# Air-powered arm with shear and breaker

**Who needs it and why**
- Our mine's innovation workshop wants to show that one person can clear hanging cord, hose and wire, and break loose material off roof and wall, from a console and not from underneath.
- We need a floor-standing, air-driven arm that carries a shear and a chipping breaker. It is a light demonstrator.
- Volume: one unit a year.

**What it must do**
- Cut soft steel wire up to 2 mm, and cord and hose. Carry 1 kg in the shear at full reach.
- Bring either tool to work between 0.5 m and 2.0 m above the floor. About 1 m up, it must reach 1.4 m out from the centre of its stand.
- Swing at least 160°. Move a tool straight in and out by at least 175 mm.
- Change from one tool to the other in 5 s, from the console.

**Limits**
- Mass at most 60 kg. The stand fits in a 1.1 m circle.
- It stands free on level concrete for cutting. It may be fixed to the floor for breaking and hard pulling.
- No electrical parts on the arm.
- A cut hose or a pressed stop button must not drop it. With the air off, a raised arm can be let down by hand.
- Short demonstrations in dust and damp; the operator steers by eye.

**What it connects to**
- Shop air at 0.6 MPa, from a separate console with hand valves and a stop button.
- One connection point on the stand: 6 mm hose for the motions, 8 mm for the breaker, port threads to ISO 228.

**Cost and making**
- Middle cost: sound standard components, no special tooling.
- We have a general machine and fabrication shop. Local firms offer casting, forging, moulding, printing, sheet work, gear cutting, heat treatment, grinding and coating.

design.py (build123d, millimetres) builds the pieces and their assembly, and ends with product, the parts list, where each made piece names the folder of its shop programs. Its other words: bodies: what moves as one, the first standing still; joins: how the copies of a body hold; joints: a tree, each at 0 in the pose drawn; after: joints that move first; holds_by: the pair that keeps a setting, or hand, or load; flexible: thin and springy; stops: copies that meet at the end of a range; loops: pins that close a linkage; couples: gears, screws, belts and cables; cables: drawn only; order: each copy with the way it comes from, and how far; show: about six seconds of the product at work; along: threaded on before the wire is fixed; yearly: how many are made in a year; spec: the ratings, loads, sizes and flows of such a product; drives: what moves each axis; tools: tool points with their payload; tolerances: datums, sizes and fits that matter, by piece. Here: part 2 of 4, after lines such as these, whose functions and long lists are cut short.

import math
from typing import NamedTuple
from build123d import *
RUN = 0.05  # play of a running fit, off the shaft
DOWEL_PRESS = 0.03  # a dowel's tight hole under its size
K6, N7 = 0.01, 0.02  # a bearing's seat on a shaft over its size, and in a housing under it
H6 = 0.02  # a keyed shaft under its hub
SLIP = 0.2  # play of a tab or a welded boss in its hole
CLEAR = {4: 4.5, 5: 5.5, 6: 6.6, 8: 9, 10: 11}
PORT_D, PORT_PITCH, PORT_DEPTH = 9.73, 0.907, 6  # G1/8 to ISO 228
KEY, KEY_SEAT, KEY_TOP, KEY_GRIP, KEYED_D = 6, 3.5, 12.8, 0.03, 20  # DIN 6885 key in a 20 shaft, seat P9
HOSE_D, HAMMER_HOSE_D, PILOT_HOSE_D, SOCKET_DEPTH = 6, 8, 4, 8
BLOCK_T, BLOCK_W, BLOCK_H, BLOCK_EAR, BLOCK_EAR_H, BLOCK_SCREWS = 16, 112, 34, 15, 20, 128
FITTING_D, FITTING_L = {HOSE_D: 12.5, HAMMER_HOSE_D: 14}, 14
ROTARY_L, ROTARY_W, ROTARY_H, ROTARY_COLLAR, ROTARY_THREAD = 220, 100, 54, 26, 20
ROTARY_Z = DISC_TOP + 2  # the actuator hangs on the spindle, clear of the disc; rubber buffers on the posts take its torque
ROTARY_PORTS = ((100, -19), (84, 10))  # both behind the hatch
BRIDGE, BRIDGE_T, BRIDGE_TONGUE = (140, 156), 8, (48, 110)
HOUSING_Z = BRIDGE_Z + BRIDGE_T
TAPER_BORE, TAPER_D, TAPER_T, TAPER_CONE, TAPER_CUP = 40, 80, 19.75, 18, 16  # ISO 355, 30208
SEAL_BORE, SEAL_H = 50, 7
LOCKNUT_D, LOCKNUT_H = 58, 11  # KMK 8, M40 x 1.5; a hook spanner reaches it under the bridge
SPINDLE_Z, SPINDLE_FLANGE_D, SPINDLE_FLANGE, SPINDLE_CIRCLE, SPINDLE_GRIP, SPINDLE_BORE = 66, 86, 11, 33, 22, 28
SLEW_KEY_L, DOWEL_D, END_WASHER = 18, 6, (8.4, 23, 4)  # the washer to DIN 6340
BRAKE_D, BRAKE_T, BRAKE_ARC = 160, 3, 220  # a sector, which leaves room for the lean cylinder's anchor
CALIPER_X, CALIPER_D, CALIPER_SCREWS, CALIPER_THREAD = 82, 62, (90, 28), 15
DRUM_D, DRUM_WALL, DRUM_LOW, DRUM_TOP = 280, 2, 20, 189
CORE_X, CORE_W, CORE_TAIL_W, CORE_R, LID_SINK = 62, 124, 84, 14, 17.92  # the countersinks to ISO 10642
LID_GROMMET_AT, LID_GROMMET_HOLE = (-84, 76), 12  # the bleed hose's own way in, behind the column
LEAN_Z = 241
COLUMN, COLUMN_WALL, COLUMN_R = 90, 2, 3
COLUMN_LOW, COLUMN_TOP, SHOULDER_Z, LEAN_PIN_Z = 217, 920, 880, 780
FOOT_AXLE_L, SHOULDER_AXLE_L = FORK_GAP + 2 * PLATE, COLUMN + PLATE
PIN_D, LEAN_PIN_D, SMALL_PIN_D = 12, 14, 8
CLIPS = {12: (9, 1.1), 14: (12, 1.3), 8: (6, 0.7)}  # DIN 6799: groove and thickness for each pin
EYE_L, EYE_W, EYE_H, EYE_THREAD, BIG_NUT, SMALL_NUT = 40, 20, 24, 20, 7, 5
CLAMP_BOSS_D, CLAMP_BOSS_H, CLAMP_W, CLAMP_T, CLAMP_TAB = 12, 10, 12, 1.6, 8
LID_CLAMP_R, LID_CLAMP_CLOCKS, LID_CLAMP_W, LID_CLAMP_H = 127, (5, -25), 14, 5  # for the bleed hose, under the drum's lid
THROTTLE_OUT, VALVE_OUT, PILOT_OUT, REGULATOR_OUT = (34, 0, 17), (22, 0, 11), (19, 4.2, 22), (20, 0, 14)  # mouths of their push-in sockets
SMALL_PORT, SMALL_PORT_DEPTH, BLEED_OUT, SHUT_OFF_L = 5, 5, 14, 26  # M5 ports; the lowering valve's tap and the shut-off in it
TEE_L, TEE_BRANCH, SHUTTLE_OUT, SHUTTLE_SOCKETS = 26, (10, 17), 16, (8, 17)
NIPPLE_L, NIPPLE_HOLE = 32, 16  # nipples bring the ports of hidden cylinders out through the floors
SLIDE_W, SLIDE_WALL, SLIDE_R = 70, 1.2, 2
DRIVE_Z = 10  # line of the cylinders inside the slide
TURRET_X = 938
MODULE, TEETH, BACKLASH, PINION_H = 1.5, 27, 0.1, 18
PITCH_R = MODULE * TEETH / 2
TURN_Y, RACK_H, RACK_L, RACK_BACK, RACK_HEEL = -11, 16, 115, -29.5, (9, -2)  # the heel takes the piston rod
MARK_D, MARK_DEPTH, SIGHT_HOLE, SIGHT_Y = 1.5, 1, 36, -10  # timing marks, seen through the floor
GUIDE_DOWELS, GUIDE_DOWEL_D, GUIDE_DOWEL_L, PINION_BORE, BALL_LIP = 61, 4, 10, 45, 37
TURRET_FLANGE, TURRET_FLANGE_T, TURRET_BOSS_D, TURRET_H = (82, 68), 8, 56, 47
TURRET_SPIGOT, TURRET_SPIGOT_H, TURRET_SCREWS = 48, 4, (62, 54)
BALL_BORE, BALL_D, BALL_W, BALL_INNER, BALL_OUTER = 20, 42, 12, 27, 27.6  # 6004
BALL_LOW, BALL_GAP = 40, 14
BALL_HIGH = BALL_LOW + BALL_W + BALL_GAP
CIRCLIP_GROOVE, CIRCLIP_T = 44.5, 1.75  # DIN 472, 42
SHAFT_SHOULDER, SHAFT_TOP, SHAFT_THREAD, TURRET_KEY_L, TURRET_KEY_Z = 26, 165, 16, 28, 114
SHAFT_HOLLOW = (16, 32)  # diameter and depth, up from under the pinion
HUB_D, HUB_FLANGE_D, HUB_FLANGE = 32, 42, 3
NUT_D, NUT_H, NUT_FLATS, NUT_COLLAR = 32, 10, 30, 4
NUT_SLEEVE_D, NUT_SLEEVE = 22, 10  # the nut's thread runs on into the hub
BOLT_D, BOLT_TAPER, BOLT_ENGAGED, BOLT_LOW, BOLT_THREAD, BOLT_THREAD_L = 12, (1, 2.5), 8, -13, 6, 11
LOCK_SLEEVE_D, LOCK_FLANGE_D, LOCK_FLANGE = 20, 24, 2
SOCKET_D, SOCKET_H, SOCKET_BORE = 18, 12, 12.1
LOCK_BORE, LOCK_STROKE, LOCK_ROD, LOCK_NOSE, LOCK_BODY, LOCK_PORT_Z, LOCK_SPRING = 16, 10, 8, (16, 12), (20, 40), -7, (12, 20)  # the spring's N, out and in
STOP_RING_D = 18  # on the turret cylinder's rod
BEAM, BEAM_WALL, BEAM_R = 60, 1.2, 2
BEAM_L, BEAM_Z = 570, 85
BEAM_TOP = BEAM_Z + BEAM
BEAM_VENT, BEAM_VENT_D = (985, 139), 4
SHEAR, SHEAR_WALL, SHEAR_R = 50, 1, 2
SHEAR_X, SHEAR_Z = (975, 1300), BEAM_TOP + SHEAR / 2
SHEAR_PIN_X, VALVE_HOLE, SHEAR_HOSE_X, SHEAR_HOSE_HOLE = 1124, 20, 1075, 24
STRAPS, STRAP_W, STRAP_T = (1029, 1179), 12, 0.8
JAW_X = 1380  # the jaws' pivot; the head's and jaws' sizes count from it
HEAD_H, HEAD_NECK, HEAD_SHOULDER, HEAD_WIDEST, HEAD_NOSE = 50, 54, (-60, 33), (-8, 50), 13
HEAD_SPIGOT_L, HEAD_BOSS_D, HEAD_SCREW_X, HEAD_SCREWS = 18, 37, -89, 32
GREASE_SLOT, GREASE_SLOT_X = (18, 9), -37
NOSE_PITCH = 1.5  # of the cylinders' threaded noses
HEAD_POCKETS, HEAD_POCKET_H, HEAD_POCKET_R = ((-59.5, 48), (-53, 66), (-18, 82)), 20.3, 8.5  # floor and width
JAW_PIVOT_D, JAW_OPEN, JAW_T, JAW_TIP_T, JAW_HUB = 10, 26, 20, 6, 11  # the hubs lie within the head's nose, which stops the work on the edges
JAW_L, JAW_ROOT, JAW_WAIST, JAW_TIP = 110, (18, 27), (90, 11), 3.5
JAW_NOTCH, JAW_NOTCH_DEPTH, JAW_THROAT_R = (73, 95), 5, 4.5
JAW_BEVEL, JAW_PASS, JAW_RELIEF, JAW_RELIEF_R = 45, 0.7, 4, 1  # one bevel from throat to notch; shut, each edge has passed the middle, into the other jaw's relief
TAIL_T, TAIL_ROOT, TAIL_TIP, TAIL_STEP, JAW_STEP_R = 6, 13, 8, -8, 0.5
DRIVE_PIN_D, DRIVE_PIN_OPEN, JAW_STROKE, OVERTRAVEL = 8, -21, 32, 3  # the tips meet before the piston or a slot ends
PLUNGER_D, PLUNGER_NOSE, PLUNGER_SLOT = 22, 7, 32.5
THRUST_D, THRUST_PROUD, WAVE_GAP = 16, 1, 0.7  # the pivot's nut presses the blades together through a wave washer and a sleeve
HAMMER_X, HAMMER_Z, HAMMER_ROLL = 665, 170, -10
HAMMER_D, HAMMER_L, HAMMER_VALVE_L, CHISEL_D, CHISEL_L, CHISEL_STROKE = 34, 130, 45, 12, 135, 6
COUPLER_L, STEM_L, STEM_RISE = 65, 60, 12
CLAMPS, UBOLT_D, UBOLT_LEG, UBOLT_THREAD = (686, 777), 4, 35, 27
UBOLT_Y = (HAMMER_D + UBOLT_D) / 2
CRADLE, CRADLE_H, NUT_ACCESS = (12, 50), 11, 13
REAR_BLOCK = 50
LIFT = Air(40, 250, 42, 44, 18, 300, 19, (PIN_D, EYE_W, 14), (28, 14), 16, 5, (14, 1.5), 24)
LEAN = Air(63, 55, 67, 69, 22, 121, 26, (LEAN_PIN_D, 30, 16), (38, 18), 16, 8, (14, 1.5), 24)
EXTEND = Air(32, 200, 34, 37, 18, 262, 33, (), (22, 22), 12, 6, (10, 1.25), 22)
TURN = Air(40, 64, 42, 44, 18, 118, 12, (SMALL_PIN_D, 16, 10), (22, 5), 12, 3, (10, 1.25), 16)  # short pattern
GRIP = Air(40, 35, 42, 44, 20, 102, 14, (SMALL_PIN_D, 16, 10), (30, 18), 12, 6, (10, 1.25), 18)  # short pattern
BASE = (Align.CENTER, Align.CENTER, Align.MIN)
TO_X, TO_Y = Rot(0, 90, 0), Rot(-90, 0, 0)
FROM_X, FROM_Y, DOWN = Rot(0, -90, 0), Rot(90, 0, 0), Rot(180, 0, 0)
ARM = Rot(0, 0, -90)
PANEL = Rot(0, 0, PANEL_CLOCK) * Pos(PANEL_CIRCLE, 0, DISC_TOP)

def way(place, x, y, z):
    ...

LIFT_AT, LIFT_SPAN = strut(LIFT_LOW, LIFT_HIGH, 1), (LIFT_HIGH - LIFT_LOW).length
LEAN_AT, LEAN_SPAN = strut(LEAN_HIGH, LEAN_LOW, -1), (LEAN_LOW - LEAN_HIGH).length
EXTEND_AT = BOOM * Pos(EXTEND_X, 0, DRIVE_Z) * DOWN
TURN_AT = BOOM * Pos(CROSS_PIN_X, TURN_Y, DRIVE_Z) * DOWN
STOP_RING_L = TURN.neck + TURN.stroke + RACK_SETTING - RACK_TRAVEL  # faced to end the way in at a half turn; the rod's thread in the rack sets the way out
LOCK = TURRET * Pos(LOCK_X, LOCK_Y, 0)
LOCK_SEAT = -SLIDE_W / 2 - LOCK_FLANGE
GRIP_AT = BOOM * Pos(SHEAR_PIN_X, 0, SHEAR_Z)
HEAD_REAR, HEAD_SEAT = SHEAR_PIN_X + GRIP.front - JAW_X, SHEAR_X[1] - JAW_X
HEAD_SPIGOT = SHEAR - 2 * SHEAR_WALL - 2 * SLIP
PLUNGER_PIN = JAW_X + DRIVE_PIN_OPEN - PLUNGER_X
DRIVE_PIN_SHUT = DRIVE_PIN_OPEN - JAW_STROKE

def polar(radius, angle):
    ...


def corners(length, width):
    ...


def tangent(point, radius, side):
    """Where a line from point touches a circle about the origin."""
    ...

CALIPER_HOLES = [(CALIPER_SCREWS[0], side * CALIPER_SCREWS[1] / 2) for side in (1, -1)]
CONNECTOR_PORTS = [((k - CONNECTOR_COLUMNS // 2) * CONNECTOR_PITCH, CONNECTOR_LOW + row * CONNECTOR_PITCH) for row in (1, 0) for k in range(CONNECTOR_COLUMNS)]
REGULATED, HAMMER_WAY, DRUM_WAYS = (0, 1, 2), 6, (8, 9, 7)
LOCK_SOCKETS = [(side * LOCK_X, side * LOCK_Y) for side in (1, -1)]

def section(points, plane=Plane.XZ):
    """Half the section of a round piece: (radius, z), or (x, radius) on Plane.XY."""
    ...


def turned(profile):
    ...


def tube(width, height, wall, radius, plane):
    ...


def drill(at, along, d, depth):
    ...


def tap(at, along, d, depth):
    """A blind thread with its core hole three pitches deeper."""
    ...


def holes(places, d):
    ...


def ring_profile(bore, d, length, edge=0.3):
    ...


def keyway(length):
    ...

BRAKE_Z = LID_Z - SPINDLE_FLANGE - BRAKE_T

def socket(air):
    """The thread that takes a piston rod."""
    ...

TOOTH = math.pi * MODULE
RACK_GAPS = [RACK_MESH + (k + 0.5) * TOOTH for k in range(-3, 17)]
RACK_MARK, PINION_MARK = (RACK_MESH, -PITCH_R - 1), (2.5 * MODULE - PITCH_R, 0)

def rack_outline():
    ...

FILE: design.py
def make_rack():
    flank = math.tan(math.radians(20))
    top, root = 1.1 * MODULE - PITCH_R, -PITCH_R - 1.25 * MODULE
    half = lambda y: TOOTH / 4 + BACKLASH / 2 + (y + PITCH_R) * flank
    with BuildPart() as rack:
        extrude(rack_outline(), RACK_H / 2, both=True)
        with BuildSketch():
            with Locations(*[(x, 0) for x in RACK_GAPS]):
                Polygon((-half(root), root), (half(root), root), (half(top), top), (-half(top), top), align=None)
        extrude(amount=RACK_H, both=True, mode=Mode.SUBTRACT)
        drill((0, TURN_Y, 0), (1, 0, 0), TURN.thread[0], RACK_HEEL[0] + 3)
        drill((*RACK_MARK, -RACK_H / 2), (0, 0, 1), MARK_D, MARK_DEPTH)
    return rack.part


def pinion_gap():
    """The room between two involute teeth, about the X axis."""
    angle = math.radians(20)
    base, root = PITCH_R * math.cos(angle), PITCH_R - 1.25 * MODULE
    involute = lambda a: math.tan(a) - a
    half = lambda r: math.degrees((TOOTH / 4 + BACKLASH / 2) / PITCH_R + involute(math.acos(base / r)) - involute(angle))
    flank = [polar(r, half(r)) for r in (base + (PITCH_R + 1.1 * MODULE - base) * (k / 5) ** 1.5 for k in range(6))]
    other = [(x, -y) for x, y in flank]
    with BuildSketch() as gap:
        with BuildLine():
            Spline(flank)
            Spline(other)
            Polyline(flank[0], polar(root, half(base)), polar(root, -half(base)), other[0])
            Polyline(flank[-1], (PITCH_R + 2 * MODULE, 0), other[-1])
        make_face()
    return gap.sketch


PINION_Z = (DRIVE_Z - PINION_H / 2, DRIVE_Z + PINION_H / 2)
SHAFT_SEAT_END, SHAFT_STEP = BALL_HIGH + BALL_W + 2, BEAM_TOP + HUB_FLANGE - NUT_SLEEVE - 3


def shaft_profile(grinding_stock=0):
    tip, seat, relief = PITCH_R + MODULE, (BALL_BORE + K6) / 2 + grinding_stock, SHAFT_THREAD / 2 - 1.2
    hub, step = (KEYED_D - H6) / 2, SHAFT_SEAT_END
    return [(0, PINION_Z[0]), (tip, PINION_Z[0], 2), (tip, PINION_Z[1]), (SHAFT_SHOULDER / 2, PINION_Z[1]), (SHAFT_SHOULDER / 2, BALL_LOW),
            (seat, BALL_LOW), (seat, step), (hub, step + 1), (hub, SHAFT_STEP, 0.8), (relief, SHAFT_STEP), (relief, SHAFT_STEP + 3),
            (SHAFT_THREAD / 2, SHAFT_STEP + 3), (SHAFT_THREAD / 2, SHAFT_TOP, 1.2), (0, SHAFT_TOP)]


def keyseat(z, length, width=KEY - KEY_GRIP):
    with BuildSketch(Plane.YZ.offset(KEYED_D / 2 - KEY_SEAT)) as seat:
        with Locations((0, z)):
            SlotOverall(length, width, rotation=90)
    return seat.sketch


def make_turret_shaft():
    with BuildPart() as shaft:
        revolve(section(shaft_profile()), Axis.Z)
        with BuildSketch(Plane.XY.offset(PINION_Z[0])):
            with PolarLocations(0, TEETH, start_angle=180 / TEETH):
                add(pinion_gap())
        extrude(amount=PINION_H, dir=(0, 0, 1), mode=Mode.SUBTRACT)
        extrude(keyseat(TURRET_KEY_Z, TURRET_KEY_L), KEY, mode=Mode.SUBTRACT)
        drill((0, 0, PINION_Z[0]), (0, 0, 1), *SHAFT_HOLLOW)
        drill((*PINION_MARK, PINION_Z[0]), (0, 0, 1), MARK_D, MARK_DEPTH)
    return shaft.part


def turret_housing_profile():
    """What is round on the turret housing, from the face that lies on the slide."""
    floor, top = BALL_LOW - SLIDE_W / 2, BALL_HIGH + BALL_W - SLIDE_W / 2
    spigot, seat, groove = (TURRET_SPIGOT - RUN) / 2, (BALL_D - N7) / 2, top + CIRCLIP_T + 0.1
    return [(BALL_LIP / 2, -TURRET_SPIGOT_H), (spigot, -TURRET_SPIGOT_H, 0.5), (spigot, 0), (TURRET_BOSS_D / 2, 0),
            (TURRET_BOSS_D / 2, TURRET_H, 1), (seat, TURRET_H, 0.5), (seat, groove), (CIRCLIP_GROOVE / 2, groove),
            (CIRCLIP_GROOVE / 2, top), (seat, top), (seat, floor), (BALL_LIP / 2, floor)]


def turret_flange_outline():
    with BuildSketch() as outline:
        RectangleRounded(*TURRET_FLANGE, 3)
    return outline.sketch


def make_turret_housing():
    with BuildPart() as housing:
        extrude(turret_flange_outline(), TURRET_FLANGE_T)
        Hole(TURRET_SPIGOT / 2 - 1)
        with Locations(*corners(*TURRET_SCREWS)):
            Hole(CLEAR[5] / 2)
        revolve(section(turret_housing_profile()), Axis.Z)
    return housing.part


def inner_spacer_profile():
    return ring_profile(BALL_BORE + SLIP, SHAFT_SHOULDER, BALL_GAP)


def outer_spacer_profile():
    return ring_profile(BALL_LIP, BALL_D - SLIP, BALL_GAP)


def hub_spacer_profile():
    return ring_profile(BALL_BORE + SLIP, SHAFT_SHOULDER, BEAM_Z - BALL_HIGH - BALL_W)


def make_inner_spacer():
    return turned(inner_spacer_profile())


def make_outer_spacer():
    return turned(outer_spacer_profile())


def make_hub_spacer():
    return turned(hub_spacer_profile())


HUB_RECESS = BEAM + HUB_FLANGE - NUT_SLEEVE - 1


def hub_profile():
    """Bore and keyway are cut after welding, the keyway square to the beam's side."""
    recess = NUT_SLEEVE_D / 2 + SLIP
    return [(KEYED_D / 2, 0, 0.5), (HUB_D / 2, 0, 0.5), (HUB_D / 2, BEAM), (HUB_FLANGE_D / 2, BEAM), (HUB_FLANGE_D / 2, BEAM + HUB_FLANGE, 0.5),
            (recess, BEAM + HUB_FLANGE, 0.5), (recess, HUB_RECESS), (KEYED_D / 2, HUB_RECESS)]


def make_beam_hub():
    with BuildPart() as hub:
        revolve(section(hub_profile()), Axis.Z)
        keyway(BEAM + HUB_FLANGE)
    return hub.part


def nut_profile():
    return [(SHAFT_THREAD / 2, -NUT_SLEEVE), (NUT_SLEEVE_D / 2, -NUT_SLEEVE, 0.5), (NUT_SLEEVE_D / 2, 0), (NUT_D / 2, 0, 0.5),
            (NUT_D / 2, NUT_H, 1), (SHAFT_THREAD / 2, NUT_H)]


def make_turret_nut():
    with BuildPart() as nut:
        revolve(section(nut_profile()), Axis.Z)
        with Locations((0, 0, NUT_COLLAR)):
            with GridLocations(0, NUT_FLATS + NUT_D, 1, 2):
                Box(NUT_D, NUT_D, NUT_H, align=BASE, mode=Mode.SUBTRACT)
    return nut.part


def stop_ring_profile():
    bore, r = (TURN.rod + RUN) / 2, STOP_RING_D / 2
    return [(bore, 0), (r, 0), (r, STOP_RING_L, 0.3), (bore, STOP_RING_L, 0.3)]


def make_stop_ring():
    return turned(stop_ring_profile())


LOCK_SLEEVE_L, LOCK_THREAD_L = SLIDE_W + LOCK_FLANGE, LOCK_NOSE[1] + 2


def lock_sleeve_profile():
    """Welded into the slide's roof and floor, which share the bolt's side load."""
    bore, r, flange = BOLT_D / 2, LOCK_SLEEVE_D / 2, LOCK_FLANGE_D / 2
    return [(bore, 0), (flange, 0, 0.5), (flange, LOCK_FLANGE), (r, LOCK_FLANGE), (r, LOCK_SLEEVE_L, 0.5), (bore, LOCK_SLEEVE_L, 0.5)]


def make_lock_sleeve():
    with BuildPart() as sleeve:
        revolve(section(lock_sleeve_profile()), Axis.Z)
        drill((0, 0, 0), (0, 0, 1), LOCK_NOSE[0], LOCK_THREAD_L)
        drill((0, 0, 0), (0, 0, 1), LOCK_NOSE[0] - NOSE_PITCH, LOCK_THREAD_L + 3 * NOSE_PITCH)
    return sleeve.part


BOLT_L = BEAM_Z + BOLT_ENGAGED - BOLT_LOW


def lock_bolt_profile(grinding_stock=0):
    r, (drop, lead) = (BOLT_D - RUN) / 2 + grinding_stock, BOLT_TAPER
    return [(0, 0), (r, 0, 0.5), (r, BOLT_L - lead), (r - drop, BOLT_L), (0, BOLT_L)]


def make_lock_bolt():
    with BuildPart() as bolt:
        revolve(section(lock_bolt_profile()), Axis.Z)
        tap((0, 0, 0), (0, 0, 1), BOLT_THREAD, BOLT_THREAD_L)
    return bolt.part


def lock_socket_profile():
    return ring_profile(SOCKET_BORE, SOCKET_D, SOCKET_H, 0.5)


def make_lock_socket():
    return turned(lock_socket_profile())


# Tool beam, shear and breaker
UBOLT_HOLES = [(x - TURRET_X, side * UBOLT_Y) for x in CLAMPS for side in (1, -1)]
VENT_AT = (BEAM_VENT[0] - TURRET_X, -BEAM / 2, BEAM_VENT[1] - BEAM_Z - BEAM / 2)


def make_tool_beam():
    with BuildPart() as beam:
        extrude(tube(BEAM, BEAM, BEAM_WALL, BEAM_R, Plane.YZ), BEAM_L / 2, both=True)
        Hole((HUB_D + SLIP) / 2)
        for x, y in UBOLT_HOLES:
            drill((x, y, 0), (0, 0, 1), CLEAR[4], BEAM)
            drill((x, y, 0), (0, 0, -1), NUT_ACCESS, BEAM)
        for x, y in LOCK_SOCKETS:
            drill((x, y, 0), (0, 0, -1), SOCKET_D + SLIP, BEAM)
        drill(VENT_AT, (0, 1, 0), BEAM_VENT_D, BEAM / 2)
    return beam.part


def head_screw_slot(side):
    """The head may stand off by a pitch, so that the cylinder in its thread can be turned with its ports up."""
    with BuildSketch() as slot:
        with Locations((JAW_X + HEAD_SCREW_X + NOSE_PITCH / 2, side * HEAD_SCREWS / 2)):
            SlotCenterToCenter(NOSE_PITCH, CLEAR[5])
    return slot.sketch


def make_shear_tube():
    with BuildPart() as shear:
        extrude(tube(SHEAR, SHEAR, SHEAR_WALL, SHEAR_R, Plane.YZ.offset(SHEAR_X[0])), SHEAR_X[1] - SHEAR_X[0])
        drill((SHEAR_PIN_X, -SHEAR / 2, 0), (0, 1, 0), SMALL_PIN_D, SHEAR)
        drill((SHEAR_HOSE_X, 0, 0), (0, 1, 0), SHEAR_HOSE_HOLE, SHEAR)
        for x in GRIP.ports:
            drill((SHEAR_PIN_X + x, 0, 0), (0, 0, 1), VALVE_HOLE, SHEAR)
        for side in (1, -1):
            extrude(head_screw_slot(side), SHEAR, dir=(0, 0, -1), mode=Mode.SUBTRACT)
    return shear.part


def head_outline():
    (sx, sy), (wx, wy), (tx, ty) = HEAD_SHOULDER, HEAD_WIDEST, tangent(HEAD_WIDEST, HEAD_NOSE, -1)
    with BuildSketch() as outline:
        with BuildLine():
            Polyline((tx, ty), (wx, wy), (sx, sy), (sx, -sy), (wx, -wy), (tx, -ty))
            ThreePointArc((tx, -ty), (HEAD_NOSE, 0), (tx, ty))
        make_face()
    return outline.sketch


def grease_slot():
    with BuildSketch() as slot:
        with Locations((GREASE_SLOT_X, 0)):
            SlotOverall(*GREASE_SLOT)
    return slot.sketch


def head_sections():
    """The boss, spigot and neck behind the head's body, as (outline across X, x at which each ends)."""
    with BuildSketch() as boss:
        Circle(HEAD_BOSS_D / 2)
    with BuildSketch() as spigot:
        RectangleRounded(HEAD_SPIGOT, HEAD_SPIGOT, 3)
    with BuildSketch() as neck:
        Rectangle(HEAD_NECK, HEAD_NECK)
    return (boss.sketch, HEAD_SEAT - HEAD_SPIGOT_L), (spigot.sketch, HEAD_SEAT), (neck.sketch, HEAD_SHOULDER[0])


def head_pocket(width):
    """The jaws are pressed up against its roof."""
    with BuildSketch() as pocket:
        with Locations((0, JAW_T / 2 + RUN)):
            RectangleRounded(width, HEAD_POCKET_H, HEAD_POCKET_R, align=(Align.CENTER, Align.MAX))
    return pocket.sketch


HEAD_THREAD, NOSE_THREAD_L = 10, GRIP.nose[1] + 2
PLUNGER_WAY = DRIVE_PIN_OPEN + PLUNGER_NOSE + 2 - HEAD_REAR  # its bore runs on as a track in both cheeks


def make_head():
    with BuildPart() as head:
        extrude(head_outline(), HEAD_H / 2, both=True)
        start = HEAD_REAR
        for outline, end in head_sections():
            extrude(Plane.YZ.offset(start) * outline, end - start)
            start = end
        for floor, width in HEAD_POCKETS:
            extrude(Plane.YZ.offset(floor) * head_pocket(width), HEAD_NOSE - floor, mode=Mode.SUBTRACT)
        drill((HEAD_REAR, 0, 0), (1, 0, 0), PLUNGER_D, PLUNGER_WAY)
        drill((HEAD_REAR, 0, 0), (1, 0, 0), PLUNGER_D - 0.3, PLUNGER_WAY + 1)
        drill((HEAD_REAR, 0, 0), (1, 0, 0), GRIP.nose[0], NOSE_THREAD_L)  # the cylinder's M30 x 1.5 nose
        drill((HEAD_REAR, 0, 0), (1, 0, 0), GRIP.nose[0] - NOSE_PITCH, NOSE_THREAD_L + 3 * NOSE_PITCH)
        extrude(grease_slot(), HEAD_H, mode=Mode.SUBTRACT)
        Hole(JAW_PIVOT_D / 2)
        drill((0, 0, 0), (0, 0, -1), THRUST_D, HEAD_H)
        for side in (1, -1):
            tap((HEAD_SCREW_X, side * HEAD_SCREWS / 2, -HEAD_SPIGOT / 2), (0, 0, 1), 5, HEAD_THREAD)
    return head.part


THRUST_L = (HEAD_H - JAW_T) / 2 + THRUST_PROUD


def thrust_sleeve_profile():
    return ring_profile(JAW_PIVOT_D, THRUST_D - RUN, THRUST_L)


def make_thrust_sleeve():
    return turned(thrust_sleeve_profile())


CAM_OPEN, CAM_SHUT = Vector(polar(DRIVE_PIN_OPEN, -JAW_OPEN)), Vector(DRIVE_PIN_SHUT, 0)  # the drive pin, seen from a jaw
CAM_WAY = (CAM_OPEN - CAM_SHUT).normalized()
TAIL_END = CAM_SHUT - CAM_WAY * OVERTRAVEL
JAW_LAP, JAW_FACE, JAW_EDGE = JAW_ROOT[0], RUN / 2, (JAW_HUB, sum(JAW_NOTCH) / 2)


def jaw_outline():
    """A jaw, shut: the finger lies at +Y, the tail behind the pivot."""
    across = Vector(-CAM_WAY.Y, CAM_WAY.X)
    hub = tangent(tuple(TAIL_END - across * TAIL_TIP)[:2], JAW_HUB, 1)
    throat = (math.sqrt(JAW_HUB**2 - JAW_PASS**2), -JAW_PASS)
    with BuildSketch() as outline:
        with BuildLine():
            Line(throat, (JAW_NOTCH[0], -JAW_PASS))
            ThreePointArc((JAW_NOTCH[0], -JAW_PASS), (sum(JAW_NOTCH) / 2, JAW_NOTCH_DEPTH), (JAW_NOTCH[1], 0))
            Polyline((JAW_NOTCH[1], 0), (JAW_L, 0), (JAW_L, JAW_TIP), JAW_WAIST, JAW_ROOT, (JAW_ROOT[0] - 8, JAW_ROOT[1]),
                     CAM_OPEN + across * TAIL_ROOT, TAIL_END + across * TAIL_TIP, TAIL_END - across * TAIL_TIP, hub)
            ThreePointArc(hub, polar(JAW_HUB, -45), throat)
        make_face()
        fillet(outline.vertices().sort_by_distance(throat)[0], JAW_THROAT_R)
    return outline.sketch


def jaw_slot():
    """Open at the tail's end: with the pivot bolt out, a jaw is pulled off the drive pin."""
    with BuildSketch() as slot:
        SlotCenterPoint((CAM_OPEN + CAM_SHUT) / 2 - CAM_WAY, TAIL_END - CAM_WAY, DRIVE_PIN_D + SLIP)
    return slot.sketch


JAW_TAPER = ((JAW_ROOT[0], JAW_T / 2), (JAW_L, JAW_TIP_T / 2))


def make_jaw():
    (root, thick), (tip, thin), back = *JAW_TAPER, TAIL_END.X - TAIL_TIP
    with BuildPart() as jaw:
        extrude(jaw_outline(), JAW_T / 2, both=True)
        with BuildSketch(Plane.XZ):  # from the side: tail, half-lapped hub, tapered finger
            with BuildLine():
                Polyline((back, JAW_FACE), (JAW_LAP, JAW_FACE), (JAW_LAP, -thick), (tip, -thin), (tip, thin), (root, thick),
                         (TAIL_STEP, thick), (TAIL_STEP, TAIL_T), (back, TAIL_T), close=True)
            make_face()
            fillet([vertices().sort_by_distance(corner)[0] for corner in ((JAW_LAP, JAW_FACE), (TAIL_STEP, TAIL_T))], JAW_STEP_R)
        extrude(amount=JAW_L, both=True, mode=Mode.INTERSECT)
        with BuildSketch(Plane.YZ.offset(JAW_EDGE[0])):  # the other blade's room, under the flat
            with Locations((JAW_RELIEF, JAW_FACE)):
                RectangleRounded(JAW_T, JAW_T, JAW_RELIEF_R, align=Align.MAX)
        extrude(amount=JAW_EDGE[1] - JAW_EDGE[0], dir=(1, 0, 0), mode=Mode.SUBTRACT)
        with BuildSketch(Plane.YZ.offset(JAW_EDGE[0])):  # the bevel, above it
            rise = JAW_T * math.tan(math.radians(JAW_BEVEL))
            with Locations((-JAW_PASS, JAW_FACE)):
                Polygon((-JAW_T, -rise), (JAW_T, rise), (-JAW_T, rise), align=None)
        extrude(amount=JAW_EDGE[1] - JAW_EDGE[0], dir=(1, 0, 0), mode=Mode.SUBTRACT)
        Hole(JAW_PIVOT_D / 2)
        extrude(jaw_slot(), JAW_T, both=True, mode=Mode.SUBTRACT)
    return jaw.part


PLUNGER_L, FORK_W = PLUNGER_PIN + PLUNGER_NOSE, 2 * (TAIL_T + SLIP)


def plunger_profile():
    return [(0, 0), ((PLUNGER_D - RUN) / 2, 0, 0.5), ((PLUNGER_D - RUN) / 2, PLUNGER_L, 0.8), (0, PLUNGER_L)]


def make_plunger():
    with BuildPart() as plunger:
        revolve(section(plunger_profile()), Axis.Z)
        socket(GRIP)
        with Locations((0, 0, PLUNGER_PIN - PLUNGER_SLOT)):
            Box(FORK_W, PLUNGER_D, PLUNGER_L, align=BASE, mode=Mode.SUBTRACT)
        drill((-PLUNGER_D / 2, 0, PLUNGER_PIN), (1, 0, 0), DRIVE_PIN_D - DOWEL_PRESS, PLUNGER_D)
    return plunger.part


def cradle_outline():
    """As (y, z) over the beam's top."""
    with BuildSketch() as outline:
        Rectangle(CRADLE[1], CRADLE_H, align=(Align.CENTER, Align.MIN))
        holes([(0, HAMMER_Z - BEAM_TOP)], HAMMER_D)
    return outline.sketch


def make_cradle():
    with BuildPart() as cradle:
        extrude(cradle_outline(), CRADLE[0] / 2, both=True)
        for side in (1, -1):
            drill((side * UBOLT_Y, 0, 0), (0, 1, 0), CLEAR[4], CRADLE_H)
    return cradle.part


def make_u_bolt():
    with BuildPart() as bolt:
        with BuildLine(Plane.YZ) as path:
            Line((UBOLT_Y, -UBOLT_LEG), (UBOLT_Y, 0))
            ThreePointArc((UBOLT_Y, 0), (0, UBOLT_Y), (-UBOLT_Y, 0))
            Line((-UBOLT_Y, 0), (-UBOLT_Y, -UBOLT_LEG))
        with BuildSketch(Plane.XY.offset(-UBOLT_LEG)):
            with Locations((0, UBOLT_Y)):
                Circle(UBOLT_D / 2)
        sweep(path=path.line)
    return bolt.part


# Bought units
def lying(profile):
    """A round unit along X from its (x, radius) profile."""
    with BuildPart() as unit:
        revolve(section(profile, Plane.XY), Axis.X)
    return unit.part


def make_barrel(air, seam=None):
    rear, front, nose = air.reach + air.cap_l, air.front - air.cap_l, air.front + air.nose[1]
    cap, gland = air.cap / 2, (air.rod + RUN) / 2
    stub = [(air.reach, 0)] if air.eye else [(-air.nose[1], 0), (-air.nose[1], air.nose[0] / 2, 1), (0, air.nose[0] / 2)]
    with BuildPart() as barrel:
        revolve(section([*stub, (air.reach, cap, 1), (rear, cap), (rear, air.barrel / 2), (front, air.barrel / 2), (front, cap),
                         (air.front, cap, 1), (air.front, air.nose[0] / 2), (nose, air.nose[0] / 2, 1), (nose, gland), (front, gland),
                         (front, air.bore / 2), (rear, air.bore / 2), (rear, 0)], Plane.XY), Axis.X)
        if seam:
            revolve(section([(seam - 1, air.barrel / 2), (seam + 1, air.barrel / 2), (seam + 1, air.barrel / 2 + 0.4), (seam - 1, air.barrel / 2 + 0.4)], Plane.XY), Axis.X)
        if air.eye:
            hole, width, radius = air.eye
            with BuildSketch(Plane.XZ):
                Circle(radius)
                Rectangle(air.reach, 2 * radius, align=(Align.MIN, Align.CENTER))
                Circle(hole / 2, mode=Mode.SUBTRACT)
            extrude(amount=width / 2, both=True)
            for x, inward in zip(air.ports, (1, -1)):
                drill((x, 0, air.port_z), (0, 0, 1), 15.5, 2)
                drill((x, 0, air.port_z - PORT_DEPTH + 2), (inward, 0, 0), 3, air.cap_l / 2 + 1)
        else:  # a pipe along the barrel leads the block's second port to the front
            high, end = air.port_z - PORT_DEPTH + 2, air.front - air.cap_l / 2
            Box(rear, REAR_BLOCK, REAR_BLOCK, align=(Align.MIN, Align.CENTER, Align.CENTER))
            with Locations(Plane((rear, 0, high), z_dir=(1, 0, 0))):
                Cylinder(3.5, front - rear, align=BASE)
            with Locations((end, 0, cap - 3)):
                Box(air.cap_l, 12, air.port_z - cap + 3, align=BASE)
            drill((air.ports[1], 0, high), (1, 0, 0), 3, end - air.ports[1] + 2)
            for x, inward, length in ((air.ports[0], 1, rear), (end, -1, air.cap_l)):
                drill((x, 0, high), (0, 0, -1), 3, high - air.bore / 3 + 2)
                drill((x, 0, air.bore / 3), (inward, 0, 0), 3, length)
        for x in air.ports:
            drill((x, 0, air.port_z), (0, 0, -1), PORT_D, PORT_DEPTH)
    return barrel.part


def make_piston(air):
    rear, front, end = air.reach + air.cap_l, air.front - air.cap_l - air.stroke, air.shoulder + air.stud
    skirt = (air.bore - RUN) / 2
    step = [(air.shoulder, air.rod / 2), (air.shoulder, air.thread[0] / 2)] if air.rod > air.thread[0] else []
    return lying([(rear, 0), (rear, skirt, 0.5), (front, skirt, 0.5), (front, air.rod / 2), *step, (end, air.thread[0] / 2, 0.8), (end, 0)])


LOCK_ROOM, LOCK_PISTON = (-32, -14), 8  # from the cylinder's shoulder

def make_lock_cylinder():
    """Its spring, under the piston, is not drawn."""
    (nose, nose_l), (d, length), (floor, roof), gland = LOCK_NOSE, LOCK_BODY, LOCK_ROOM, (LOCK_ROD + RUN) / 2
    with BuildPart() as barrel:
        revolve(section([(0, -length), (d / 2, -length, 1), (d / 2, 0, 0.5), (nose / 2, 0), (nose / 2, nose_l, 1), (gland, nose_l), (gland, roof),
                         (LOCK_BORE / 2, roof), (LOCK_BORE / 2, floor), (1, floor), (1, 4 - length), (0, 4 - length)]), Axis.Z)
        with Locations((0, d / 2 - 1, LOCK_PORT_Z)):
            Box(10, 6, 10)
        drill((0, d / 2 + 2, LOCK_PORT_Z), (0, -1, 0), SMALL_PORT, SMALL_PORT_DEPTH + 1)
        drill((0, LOCK_BORE / 2 - 1.5, LOCK_PORT_Z), (0, 0, -1), 2, LOCK_PORT_Z - roof)
        drill((0, 0, 5 - length), (0, 1, 0), 2, d)  # the spring's room is vented
    return barrel.part


LOCK_SHOULDER = BOLT_LOW - LOCK_SEAT
LOCK_STUD = BOLT_THREAD_L - 2


def make_lock_piston():
    top, skirt, end = LOCK_ROOM[1], (LOCK_BORE - RUN) / 2, LOCK_SHOULDER + LOCK_STUD
    return turned([(0, top - LOCK_PISTON), (skirt, top - LOCK_PISTON, 0.5), (skirt, top, 0.5), (LOCK_ROD / 2, top), (LOCK_ROD / 2, LOCK_SHOULDER),
                   (BOLT_THREAD / 2, LOCK_SHOULDER), (BOLT_THREAD / 2, end, 0.6), (0, end)])


def make_rod_eye():
    with BuildPart() as eye:
        with BuildSketch(Plane.XZ):
            Circle(EYE_H / 2)
            Rectangle(EYE_L, EYE_H, align=(Align.MAX, Align.CENTER))
            Circle(PIN_D / 2, mode=Mode.SUBTRACT)
        extrude(amount=EYE_W / 2, both=True)
        drill((-EYE_L, 0, 0), (1, 0, 0), LIFT.thread[0], EYE_THREAD)
    return eye.part


def make_throttle():
    """An elbow with two needles: one meters the air in, the other out."""
    mouth, _, high = THROTTLE_OUT
    with BuildPart() as throttle:
        revolve(section([(1.5, 0.5 - PORT_DEPTH), (PORT_D / 2, 0.5 - PORT_DEPTH, 0.5), (PORT_D / 2, 0), (6.5, 0), (6.5, high - 7), (7.2, high - 7), (7.2, high + 7, 1),
                         (5, high + 7), (5, high + 9), (2, high + 9), (2, high + 11), (4.5, high + 11), (4.5, high + 15, 0.5), (0, high + 15),
                         (0, high + 1), (1.5, high + 1)]), Axis.Z)
        with BuildSketch():
            RegularPolygon(6.6, 6, major_radius=False)
            Circle(1.5, mode=Mode.SUBTRACT)
        extrude(amount=6)
        with Locations(Plane((4, 0, high), z_dir=(1, 0, 0))):
            Cylinder(5.7, mouth - 4, align=BASE)
        with Locations((15, 0, high)):
            add(turned([(0, 0), (5, 0), (5, 9), (2, 9), (2, 11), (4.5, 11), (4.5, 15, 0.5), (0, 15)]))
        with Locations((0, 0, high + 15), (15, 0, high + 15)):
            Box(1, 10, 3, mode=Mode.SUBTRACT)
        drill((mouth, 0, high), (-1, 0, 0), HOSE_D, 12)
        drill((mouth, 0, high), (-1, 0, 0), 3, mouth)
    return throttle.part


def port_stud(bore):
    return [(bore / 2, 0.5 - PORT_DEPTH), (PORT_D / 2, 0.5 - PORT_DEPTH, 0.5), (PORT_D / 2, 0)]


def small_stud():
    return [(1, 1 - SMALL_PORT_DEPTH), (SMALL_PORT / 2, 1 - SMALL_PORT_DEPTH, 0.5), (SMALL_PORT / 2, 0)]


def make_check_valve():
    """A banjo with the hose's socket, two small ones for the pilot lines and a release button; its bolt has the hexagon on top, round the needle."""
    (mouth, _, high), (small_mouth, apart, small_high) = VALVE_OUT, PILOT_OUT
    sockets = [((mouth, 0, high), (-1, 0, 0), HOSE_D, 5.7), *[((small_mouth, side * apart, small_high), (-1, 0, 0), PILOT_HOSE_D, 4) for side in (1, -1)]]
    with BuildPart() as valve:
        revolve(section([*port_stud(3), (6.5, 0), (6.5, 4.5), (7.5, 4.5), (7.5, 26.5, 0.5), (2, 26.5), (2, 31), (4.5, 31), (4.5, 34, 0.5), (0, 34),
                         (0, high + 1), (1.5, high + 1)]), Axis.Z)
        with BuildSketch(Plane.XY.offset(26.5)):
            RegularPolygon(6, 6, major_radius=False)
        extrude(amount=3.5)
        with Locations(Plane((-6, 0, high), z_dir=(-1, 0, 0))):
            Cylinder(2.5, 3.5, align=BASE)
        for at, inward, d, r in sockets:
            with Locations(Plane(at, z_dir=inward)):
                Cylinder(r, 16, align=BASE)
            drill(at, inward, d, SOCKET_DEPTH + 3)
        drill((mouth, 0, high), (-1, 0, 0), 3, mouth)
    return valve.part


def tapped_valve(bore):
    """The check valve with an M5 port on its cylinder's side."""
    tap_at = (0, -BLEED_OUT, VALVE_OUT[2])
    with BuildPart() as valve:
        add(make_check_valve())
        with Locations(Plane(tap_at, z_dir=(0, 1, 0))):
            Cylinder(4.5, BLEED_OUT - 6, align=BASE)
        drill(tap_at, (0, 1, 0), SMALL_PORT, SMALL_PORT_DEPTH)
        drill(tap_at, (0, 1, 0), bore, BLEED_OUT)
    return valve.part


def make_lowering_valve():
    """Its port lies behind a 0.5 mm choke."""
    return tapped_valve(0.5)


def make_lean_valve():
    return tapped_valve(2)


def make_relief_valve():
    """It blows off under its cap."""
    return turned([*small_stud(), (4.5, 0, 0.5), (4.5, 12), (3, 12), (3, 14), (4.5, 14), (4.5, 18, 0.5), (0, 18), (0, 4), (1, 4)])


def make_shut_off():
    """Its spring keeps it shut unless the button is held."""
    with BuildPart() as valve:
        revolve(section([*small_stud(), (6, 0, 0.5), (6, 14, 0.5), (4, 14), (4, SHUT_OFF_L, 0.5), (PILOT_HOSE_D / 2, SHUT_OFF_L),
                         (PILOT_HOSE_D / 2, SHUT_OFF_L - SOCKET_DEPTH - 1), (0, SHUT_OFF_L - SOCKET_DEPTH - 1), (0, 4), (1, 4)]), Axis.Z)
        with Locations(Plane((3, 0, 8), z_dir=(1, 0, 0))):
            Cylinder(4, 7, align=BASE)
    return valve.part


def make_regulator():
    """A banjo with its socket at the side and its spring under a sealed cap."""
    mouth, _, high = REGULATOR_OUT
    with BuildPart() as regulator:
        revolve(section([*port_stud(3), (6.5, 0), (6.5, 6), (7.5, 6), (7.5, 24), (6.5, 24), (6.5, 36, 1), (0, 36), (0, high + 1), (1.5, high + 1)]), Axis.Z)
        with Locations(Plane((4, 0, high), z_dir=(1, 0, 0))):
            Cylinder(5.7, mouth - 4, align=BASE)
        drill((mouth, 0, high), (-1, 0, 0), HOSE_D, SOCKET_DEPTH + 3)
        drill((mouth, 0, high), (-1, 0, 0), 3, mouth)
    return regulator.part


def make_fitting(d):
    """A round push-in fitting with its release ring; a key through the socket tightens it."""
    r, floor = FITTING_D[d] / 2, FITTING_L - SOCKET_DEPTH - 1
    return turned([*port_stud(d - 2), (r, 0), (r, FITTING_L - 3, 0.5), (r - 2, FITTING_L - 3), (r - 2, FITTING_L - 1.5), (r - 0.5, FITTING_L - 1.5), (r - 0.5, FITTING_L),
                   (d / 2, FITTING_L), (d / 2, floor), (d / 2 - 1, floor)])


def make_branch_tee():
    """Its stem plugs into a valve's socket; the hose goes on along X, the branch along Y."""
    at, out = TEE_BRANCH
    with BuildPart() as tee:
        revolve(section([(-SOCKET_DEPTH - 3, 2), (-SOCKET_DEPTH - 3, HOSE_D / 2, 0.4), (2, HOSE_D / 2), (2, 5.7), (TEE_L, 5.7, 0.5), (TEE_L, HOSE_D / 2),
                         (TEE_L - SOCKET_DEPTH - 1, HOSE_D / 2), (TEE_L - SOCKET_DEPTH - 1, 2)], Plane.XY), Axis.X)
        with Locations(Plane((at, out, 0), z_dir=(0, -1, 0))):
            Cylinder(4, out - 3, align=BASE)
        drill((at, out, 0), (0, -1, 0), PILOT_HOSE_D, SOCKET_DEPTH + 1)
        drill((at, out, 0), (0, -1, 0), 2.5, out)
    return tee.part


def make_shuttle_valve():
    """A banjo with two inlets; whichever has air feeds the stud."""
    top = SHUTTLE_SOCKETS[1]
    with BuildPart() as valve:
        revolve(section([*small_stud(), (5, 0), (5, top + 6, 0.5), (0, top + 6), (0, top + 1), (1, top + 1)]), Axis.Z)
        for z in SHUTTLE_SOCKETS:
            with Locations(Plane((SHUTTLE_OUT, 0, z), z_dir=(-1, 0, 0))):
                Cylinder(4, SHUTTLE_OUT - 2, align=BASE)
            drill((SHUTTLE_OUT, 0, z), (-1, 0, 0), PILOT_HOSE_D, SOCKET_DEPTH + 1)
            drill((SHUTTLE_OUT, 0, z), (-1, 0, 0), 1.5, SHUTTLE_OUT)
    return valve.part


def make_nipple():
    with BuildPart() as nipple:
        revolve(section([*port_stud(4), (6.2, 0), (6.2, NIPPLE_L), (2, NIPPLE_L)]), Axis.Z)
        with BuildSketch(Plane.XY.offset(NIPPLE_L)):
            RegularPolygon(6.5, 6, major_radius=False)
        extrude(amount=-6)
        drill((0, 0, NIPPLE_L), (0, 0, -1), PORT_D, PORT_DEPTH)
    return nipple.part


CALIPER_OUT = (CALIPER_X, CALIPER_D / 2 + 10, 32)


def make_brake():
    """A foot, the can with spring and piston, and the jaws round the disc."""
    low, reach = BRAKE_Z - HOUSING_Z, BRAKE_D / 2 + 2
    with BuildPart() as brake:
        with Locations((CALIPER_SCREWS[0] - 2, 0)):
            Box(44, BRIDGE_TONGUE[0], 20, align=BASE)
        with Locations((CALIPER_X, 0, 20)):
            Cylinder(CALIPER_D / 2, 42, align=BASE)
            Box(48, 36, low + BRAKE_T + 9 - 20, align=BASE)
        with Locations((0, 0, low - RUN)):
            Cylinder(reach, BRAKE_T + 2 * RUN, align=BASE, mode=Mode.SUBTRACT)
        with Locations(Plane(CALIPER_OUT, z_dir=(0, -1, 0))):
            Cylinder(5.7, 12, align=BASE)
        drill(CALIPER_OUT, (0, -1, 0), HOSE_D, SOCKET_DEPTH + 3)
        for x, y in CALIPER_HOLES:
            tap((x, y, 0), (0, 0, 1), 8, CALIPER_THREAD)
    return brake.part


ROTARY_JOURNAL = [(0, 6), (15, 6), (15, 12), (24, 12), (24, ROTARY_H - 12), (15, ROTARY_H - 12), (15, ROTARY_H - 4), (ROTARY_COLLAR / 2, ROTARY_H - 4)]
ROTARY_TOP = SPINDLE_Z + SPINDLE_GRIP - 1 - ROTARY_Z  # short of the washer, so that the screw draws the collar against the spindle
SLEW_KEY_Z = SPINDLE_Z + SPINDLE_GRIP / 2 - 0.5


def make_rotary_case():
    with BuildPart() as case:
        Box(ROTARY_L, ROTARY_W, ROTARY_H, align=BASE)
        chamfer(case.edges().filter_by(Axis.X), 3)
        for x, y in corners(ROTARY_L, 44):  # shock absorbers, which are its stops
            with Locations(Plane((x, y, ROTARY_H / 2), z_dir=(x, 0, 0))):
                Cylinder(8, 5, align=BASE)
                Cylinder(4, 13, align=BASE)
        revolve(section([(r and r + RUN, z) for r, z in ROTARY_JOURNAL] + [(ROTARY_COLLAR / 2 + RUN, ROTARY_H), (0, ROTARY_H)]), Axis.Z, mode=Mode.SUBTRACT)
        for x, y in ROTARY_PORTS:
            drill((x, y, ROTARY_H), (0, 0, -1), PORT_D, PORT_DEPTH)
    return case.part


def make_rotary_output():
    collar, r = SPINDLE_Z - ROTARY_Z, (KEYED_D - H6) / 2
    with BuildPart() as output:
        revolve(section([*ROTARY_JOURNAL, (ROTARY_COLLAR / 2, collar), (r, collar), (r, ROTARY_TOP, 0.8), (0, ROTARY_TOP)]), Axis.Z)
        extrude(keyseat(SLEW_KEY_Z - ROTARY_Z, SLEW_KEY_L), KEY, mode=Mode.SUBTRACT)
        tap((0, 0, ROTARY_TOP), (0, 0, -1), 8, ROTARY_THREAD)
    return output.part


def make_key(length):
    with BuildPart() as key:
        extrude(keyseat(0, length, KEY), KEY)
    return key.part


RACEWAY = ((37, TAPER_T - TAPER_CUP), (33, TAPER_T))


def make_taper_cone():
    (r0, z0), (r1, z1) = RACEWAY
    rib = r0 + (r1 - r0) * (TAPER_CONE - z0) / (z1 - z0)
    return turned([(TAPER_BORE / 2, 0, 1), (28, 0), (28, 2), (r0 - RUN, z0), (rib - RUN, TAPER_CONE), (TAPER_BORE / 2, TAPER_CONE, 0.5)])


def make_taper_cup():
    return turned([RACEWAY[0], (TAPER_D / 2, RACEWAY[0][1], 0.5), (TAPER_D / 2, TAPER_T, 1), RACEWAY[1]])


def make_lip_seal():
    lip, rim = SEAL_BORE / 2, TAPER_D / 2
    return turned([(lip, 1), (lip + 2.5, 1), (lip + 2.5, SEAL_H - 2), (rim - 2, SEAL_H - 2), (rim - 2, 0), (rim, 0, 0.5), (rim, SEAL_H), (lip + 1, SEAL_H), (lip, 3)])


def make_locknut():
    with BuildPart() as nut:
        revolve(section([(TAPER_BORE / 2, 0), (LOCKNUT_D / 2, 0, 0.5), (LOCKNUT_D / 2, LOCKNUT_H, 3), (TAPER_BORE / 2, LOCKNUT_H)]), Axis.Z)
        with PolarLocations(LOCKNUT_D / 2, 4):
            Box(5, 6, 2 * LOCKNUT_H, mode=Mode.SUBTRACT)
    return nut.part


def make_ring(bore, d, width):
    return turned([(bore / 2, 0), (d / 2, 0), (d / 2, width), (bore / 2, width)])


def make_circlip():
    with BuildPart() as clip:
        with BuildSketch():
            Circle(CIRCLIP_GROOVE / 2)
            Circle(BALL_D / 2 - 3, mode=Mode.SUBTRACT)
            Rectangle(BALL_D, 9, align=(Align.MIN, Align.CENTER), mode=Mode.SUBTRACT)
        extrude(amount=CIRCLIP_T)
    return clip.part


def make_grommet(d, wall, blind=False, lip=2):
    hole = d / 2
    skin = [(0, 1.5), (0, 0.5), (hole - 2.5, 0.5)] if blind else [(hole - 2.5, 1.5, 0.5)]
    return turned([(hole - 2.5, -wall - 1.5, 0.5), (hole + lip, -wall - 1.5, 0.5), (hole + lip, -wall), (hole, -wall), (hole, 0), (hole + 2, 0), (hole + 2, 1.5, 0.5), *skin])


def make_strap():
    """A worm-drive band round the beam and the shear tube, as (y, z) of the boom."""
    inside = [(BEAM / 2, BEAM_Z), (BEAM / 2, BEAM_TOP), (SHEAR / 2, BEAM_TOP + SHEAR)]
    with BuildSketch() as core:
        Polygon(*inside, *[(-y, z) for y, z in inside[::-1]], align=None)
        fillet(core.vertices(), SHEAR_R)
    with BuildPart() as strap:
        with BuildSketch():
            add(core.sketch)
            offset(amount=STRAP_T)
            add(core.sketch, mode=Mode.SUBTRACT)
        extrude(amount=STRAP_W / 2, both=True)
        with Locations(Plane((BEAM / 2 + 5, BEAM_Z + 14, 0), z_dir=(0, 1, 0))):  # the worm
            Cylinder(4.8, 18, align=BASE)
            Cylinder(3.5, 26, align=BASE)
    return strap.part


BLEED_KNEE, BLEED_WRIST, BLEED_TIP = Vector(16, -10, -14), Vector(24, 19, -56), Vector(78, 3, -72)
BLEED_IN = Pos(-13, 6, 0) * Rot(0, 0, 90)  # mouth of its socket, along the drum's wall


def make_bleed_valve():
    """A bulkhead swivel, the valve on a knuckle under it, and the exhaust tail."""
    with BuildPart() as valve:
        revolve(section([(-18, 0), (-18, 5, 0.5), (-9, 5), (-9, 6), (0, 6), (0, 11), (14, 11, 1), (14, 4), (17, 4), (17, 9), (24, 9, 2), (24, 0)], Plane.XY), Axis.X)
        with Locations(Plane(BLEED_KNEE, z_dir=BLEED_WRIST - BLEED_KNEE)):
            length = (BLEED_WRIST - BLEED_KNEE).length
            add(turned([(0, -10), (11.5, -10, 5), (11.5, length - 20), (7, length - 8), (7, length + 4, 2), (0, length + 4)]))
        with Locations(Plane(BLEED_WRIST, z_dir=BLEED_TIP - BLEED_WRIST)):
            length = (BLEED_TIP - BLEED_WRIST).length
            add(turned([(0, 0), (4.5, 0), (4.5, 14), (3, 14), (3, length), (0, length)]))
        drill(BLEED_IN.position, (0, -1, 0), PILOT_HOSE_D, SOCKET_DEPTH + 1)
    return valve.part


HAMMER_SHANK = (CHISEL_D + SLIP) / 2
INLET_D, INLET_PITCH, INLET_L = 13.16, 1.337, 8  # G1/4 to ISO 228


def make_hammer_barrel():
    """Its two collars bear on the cradles and take the recoil."""
    room, waist, collar = 14 + CHISEL_STROKE, HAMMER_D / 2, HAMMER_D / 2 + 1.5
    front, rear = (x - HAMMER_X + side * (CRADLE[0] + SLIP) / 2 for x, side in zip(CLAMPS, (-1, 1)))
    return lying([(0, HAMMER_SHANK), (0, collar, 4), (front, collar), (front, waist), (rear, waist), (rear, collar),
                  (rear + 4, collar), (rear + 4, waist), (rear + 6, waist), (rear + 6, collar), (HAMMER_L, collar, 2), (HAMMER_L, 0), (room, 0), (room, 9), (4, 9), (4, HAMMER_SHANK)])


def make_chisel():
    r, collar = CHISEL_D / 2, 4 + CHISEL_STROKE
    return lying([(-CHISEL_L, 0), (-CHISEL_L, 1), (50 - CHISEL_L, r), (collar, r), (collar, 8.9), (collar + 10, 8.9), (collar + 10, 0)])


def make_chisel_holder():
    with BuildPart() as holder:
        revolve(section([(-34, HAMMER_SHANK), (-34, 11, 2), (-8, 11), (-8, 12.5), (0, 12.5), (0, HAMMER_SHANK)], Plane.XY), Axis.X)
        with Locations((-22, 0, 8)):
            Box(20, 10, 10, align=BASE)
        with Locations(*[Rot(angle, 0, 0) * Pos(-22, 0, 11) for angle in range(45, 316, 30)]):  # flutes for the fingers
            Box(18, 2, 1.6, mode=Mode.SUBTRACT)
    return holder.part


def make_hammer_valve():
    with BuildPart() as valve:
        ribs = [point for x in (3, 8, 13) for point in ((x, 16), (x, 14.8), (x + 2, 14.8), (x + 2, 16))]
        revolve(section([(0, 0), (0, 16), *ribs, (20, 16), (32, 12), (HAMMER_VALVE_L, 12, 1), (HAMMER_VALVE_L, 0)], Plane.XY), Axis.X)
        with Locations((HAMMER_VALVE_L - 14, 0, 8)):
            Box(14, 13, 13.5, align=BASE)
        drill((HAMMER_VALVE_L, 0, 0), (-1, 0, 0), INLET_D, INLET_L + 2)
    return valve.part


def make_hammer_lever():
    end = HAMMER_VALVE_L - 6
    with BuildPart() as lever:
        with BuildSketch(Plane.XY.offset(21.5)):
            Polygon((-75, -6), (-10, -8), (end, -8), (end, 8), (-10, 8), (-75, 6), align=None)
            fillet(vertices().group_by(Axis.X)[0], 4)
        extrude(amount=1.5)
        with Locations(*[(end - 10, side * 7.25, 15) for side in (1, -1)]):
            Box(20, 1.5, 7, align=BASE)
    return lever.part


STEM = Pos(COUPLER_L - 4, 0, 0) * Rot(0, -STEM_RISE, 0)


def make_coupler():
    with BuildPart() as coupler:
        revolve(section([(-INLET_L, 0), (-INLET_L, INLET_D / 2), (0, INLET_D / 2), (0, 8), (6, 8), (6, 10), (16, 10, 0.5), (16, 9), (19, 9), (19, 11), (30, 11, 1), (30, 9), (46, 9), (46, 7.5), (COUPLER_L, 7, 1.5), (COUPLER_L, 0)], Plane.XY), Axis.X)
        with BuildSketch(Plane.YZ.offset(33)):
            RegularPolygon(11, 6, major_radius=False)
        extrude(amount=12)
        add(STEM * lying([(0, 0), (0, 4), (STEM_L - 6, 4), (STEM_L - 6, 6.2), (STEM_L + 4, 6.2, 1), (STEM_L + 4, HAMMER_HOSE_D / 2), (STEM_L - 3, HAMMER_HOSE_D / 2), (STEM_L - 3, 0)]))
    return coupler.part


UNION_L, BUNDLE_D, BRANCH_D, TIE_W, TIE_T = 34, 33, 15, 4.6, 1.2


def make_hose_union():
    end = UNION_L / 2
    return lying([(-end, HOSE_D / 2), (-end, 5.7, 0.5), (-4, 5.7), (-3, 4.8), (3, 4.8), (4, 5.7), (end, 5.7, 0.5), (end, HOSE_D / 2)])


def make_cable_tie(d):
    with BuildPart() as tie:
        revolve(section([(-TIE_W / 2, d / 2), (-TIE_W / 2, d / 2 + TIE_T), (TIE_W / 2, d / 2 + TIE_T), (TIE_W / 2, d / 2)], Plane.XY), Axis.X)
        with Locations((0, 0, d / 2 + 0.5)):
            Box(7, 7, 5, align=BASE)
            Box(TIE_W, TIE_T, 16, align=BASE)
    return tie.part


def make_hose_clamp(d):
    """A lined P-clip with its screw's hole at the origin; the hoses run along Y."""
    outer = d / 2 + CLAMP_T
    with BuildPart() as clamp:
        with BuildSketch(Plane.XZ):
            with Locations((outer + CLAMP_TAB, outer)):
                Circle(outer)
            with Locations((-CLAMP_W / 2, 0)):
                Rectangle(outer + CLAMP_TAB + CLAMP_W / 2, CLAMP_T, align=(Align.MIN, Align.MIN))
            holes([(outer + CLAMP_TAB, outer)], d)
        extrude(amount=CLAMP_W / 2, both=True)
        drill((0, 0, 0), (0, 0, 1), CLEAR[5], CLAMP_T)
    return clamp.part


def make_lid_clamp():
    """A pad with an eye; the hose runs along X through the origin."""
    with BuildPart() as clamp:
        with Locations((0, 0, LID_CLAMP_H - CLAMP_T)):
            Box(LID_CLAMP_W, LID_CLAMP_W, CLAMP_T, align=BASE)
        with BuildSketch(Plane.YZ):
            Circle(PILOT_HOSE_D / 2 + CLAMP_T)
            Rectangle(PILOT_HOSE_D + 2 * CLAMP_T, LID_CLAMP_H, align=(Align.CENTER, Align.MIN))
            holes([(0, 0)], PILOT_HOSE_D)
        extrude(amount=LID_CLAMP_W / 4, both=True)
    return clamp.part


# Standard parts
CAP_HEADS = {5: (8.5, 5, 4), 8: (13, 8, 6)}  # ISO 4762: diameter, height, key
BUTTON_HEADS = {4: (7.6, 2.2, 2.5), 5: (9.5, 2.75, 3), 6: (10.5, 3.3, 4), 8: (14, 4.4, 5), 10: (17.5, 5.5, 6)}  # ISO 7380
JAW_BOLT_THREAD = 13


def screw(profile, top, key):
    with BuildPart() as piece:
        revolve(section(profile), Axis.Z)
        with BuildSketch(Plane.XY.offset(top)):
            RegularPolygon(key / 2, 6, major_radius=False)
        extrude(amount=-0.55 * top, mode=Mode.SUBTRACT)
    return piece.part


def make_cap_screw(d, length):
    head, top, key = CAP_HEADS[d]
    return screw([(0, -length), (d / 2, -length, 0.6), (d / 2, 0), (head / 2, 0), (head / 2, top, 0.08 * d), (0, top)], top, key)


def make_button_screw(d, length):
    head, top, key = BUTTON_HEADS[d]
    return screw([(0, -length), (d / 2, -length, 0.6), (d / 2, 0), (head / 2, 0), (head / 2, 0.15 * top), (0.455 * head, 0.4 * top), (0.2 * head, top), (0, top)], top, key)


def make_lid_screw():
    """ISO 10642, M8 x 20."""
    with BuildPart() as piece:
        revolve(section([(0, -20), (4, -20, 0.8), (4, 4 - LID_SINK / 2), (LID_SINK / 2, 0), (0, 0)]), Axis.Z)
        with BuildSketch():
            RegularPolygon(2.5, 6, major_radius=False)
        extrude(amount=-3, mode=Mode.SUBTRACT)
    return piece.part


def make_jaw_bolt():
    r, end = (JAW_PIVOT_D - RUN) / 2, -HEAD_H - JAW_BOLT_THREAD
    return screw([(0, end), (4, end, 0.6), (4, -HEAD_H), (r, -HEAD_H, 0.3), (r, 0), (8, 0), (8, 3), (7.2, 5), (5.6, 6.4), (3.5, 7), (0, 7)], 7, 5)


def make_nut(d, flats, height, collar=0):
    corner = flats / math.sqrt(3)
    with BuildPart() as nut:
        with BuildSketch():
            RegularPolygon(corner, 6)
        extrude(amount=height)
        revolve(section([(0, 0), (corner + 0.1, 0, 0.06 * flats + 0.1), (corner + 0.1, height, 0.06 * flats + 0.1), (0, height)]), Axis.Z, mode=Mode.INTERSECT)
        if collar:
            with Locations((0, 0, height)):
                Cone(0.47 * flats, 0.4 * flats, collar, align=BASE)
        Hole(d / 2)
    return nut.part


def make_dowel(d, length):
    return turned([(0, 0), (d / 2, 0, d / 10), (d / 2, length, d / 10), (0, length)])


def make_e_clip(pin_d):
    groove, thickness = CLIPS[pin_d]
    with BuildPart() as clip:
        with BuildSketch():
            Circle({9: 18.5, 12: 23, 6: 12}[groove] / 2)
            Circle(groove / 2, mode=Mode.SUBTRACT)
            Rectangle(2 * groove, 0.84 * groove, align=(Align.MIN, Align.CENTER), mode=Mode.SUBTRACT)
        extrude(amount=thickness)
    return clip.part


def on_ports(place, air, turns=(0, 0), out=0):
    return [place * Pos(x, 0, air.port_z + out) * Rot(0, 0, turn) for x, turn in zip(air.ports, turns)]


LEAN_SIDE, LIFT_SIDE = (math.copysign(90, way(place, 0, 1, 0).X) for place in (LEAN_AT, LIFT_AT))  # toward the hoses
THROTTLES = [Pos(x, y, ROTARY_Z + ROTARY_H) * Rot(0, 0, 90) for x, y in ROTARY_PORTS]
NIPPLES = [*on_ports(EXTEND_AT, EXTEND), *on_ports(TURN_AT, TURN)]
# The first is the lowering valve and the fourth the lean valve; the others are the check valves in their order
VALVES = [*on_ports(LIFT_AT, LIFT, (LIFT_SIDE, LIFT_SIDE)), *on_ports(LEAN_AT, LEAN, (LEAN_SIDE, LEAN_SIDE)), *on_ports(EXTEND_AT, EXTEND, (-95, -45), NIPPLE_L),
          *on_ports(TURN_AT, TURN, (-70, -90), NIPPLE_L), *on_ports(GRIP_AT, GRIP, (-65, -120))]
TEES = [valve * Pos(*VALVE_OUT) for valve in VALVES[6:8]]
SHUTTLE = LOCK * Pos(0, LOCK_BODY[0] / 2 + 2, LOCK_SEAT + LOCK_PORT_Z) * TO_Y * Rot(0, 0, 180)
SHUT_OFF = VALVES[0] * Pos(0, -BLEED_OUT, VALVE_OUT[2]) * FROM_Y * Rot(0, 0, 90)
RELIEF = VALVES[3] * Pos(0, -BLEED_OUT, VALVE_OUT[2]) * FROM_Y
CHECKED = [*VALVES[1:3], *VALVES[4:]]
INNER_PORTS = [PANEL * Pos(-BLOCK_T / 2, y, z) * FROM_X for y, z in CONNECTOR_PORTS]
OUTER_PORTS = [PANEL * Pos(BLOCK_T / 2, y, z) * TO_X for y, z in CONNECTOR_PORTS]
FITTINGS = [place for k, place in enumerate(INNER_PORTS) if k not in (*REGULATED, HAMMER_WAY)] + [place for k, place in enumerate(OUTER_PORTS) if k != HAMMER_WAY]
HAMMER_FITTINGS = [INNER_PORTS[HAMMER_WAY], OUTER_PORTS[HAMMER_WAY]]
AXLES = [ARM * Pos(0, -FOOT_AXLE_L / 2, LEAN_Z) * TO_Y, ARM * Pos(0, -COLUMN / 2, SHOULDER_Z) * TO_Y * Rot(0, 0, 180)]  # the shoulder's keeper lies over its axle
KEEPERS = [place * Pos(0, 0, grip) for place, grip in zip(AXLES, (FOOT_AXLE_L, SHOULDER_AXLE_L))]
LID_GROMMET = ARM * Pos(*LID_GROMMET_AT, DRUM_TOP)
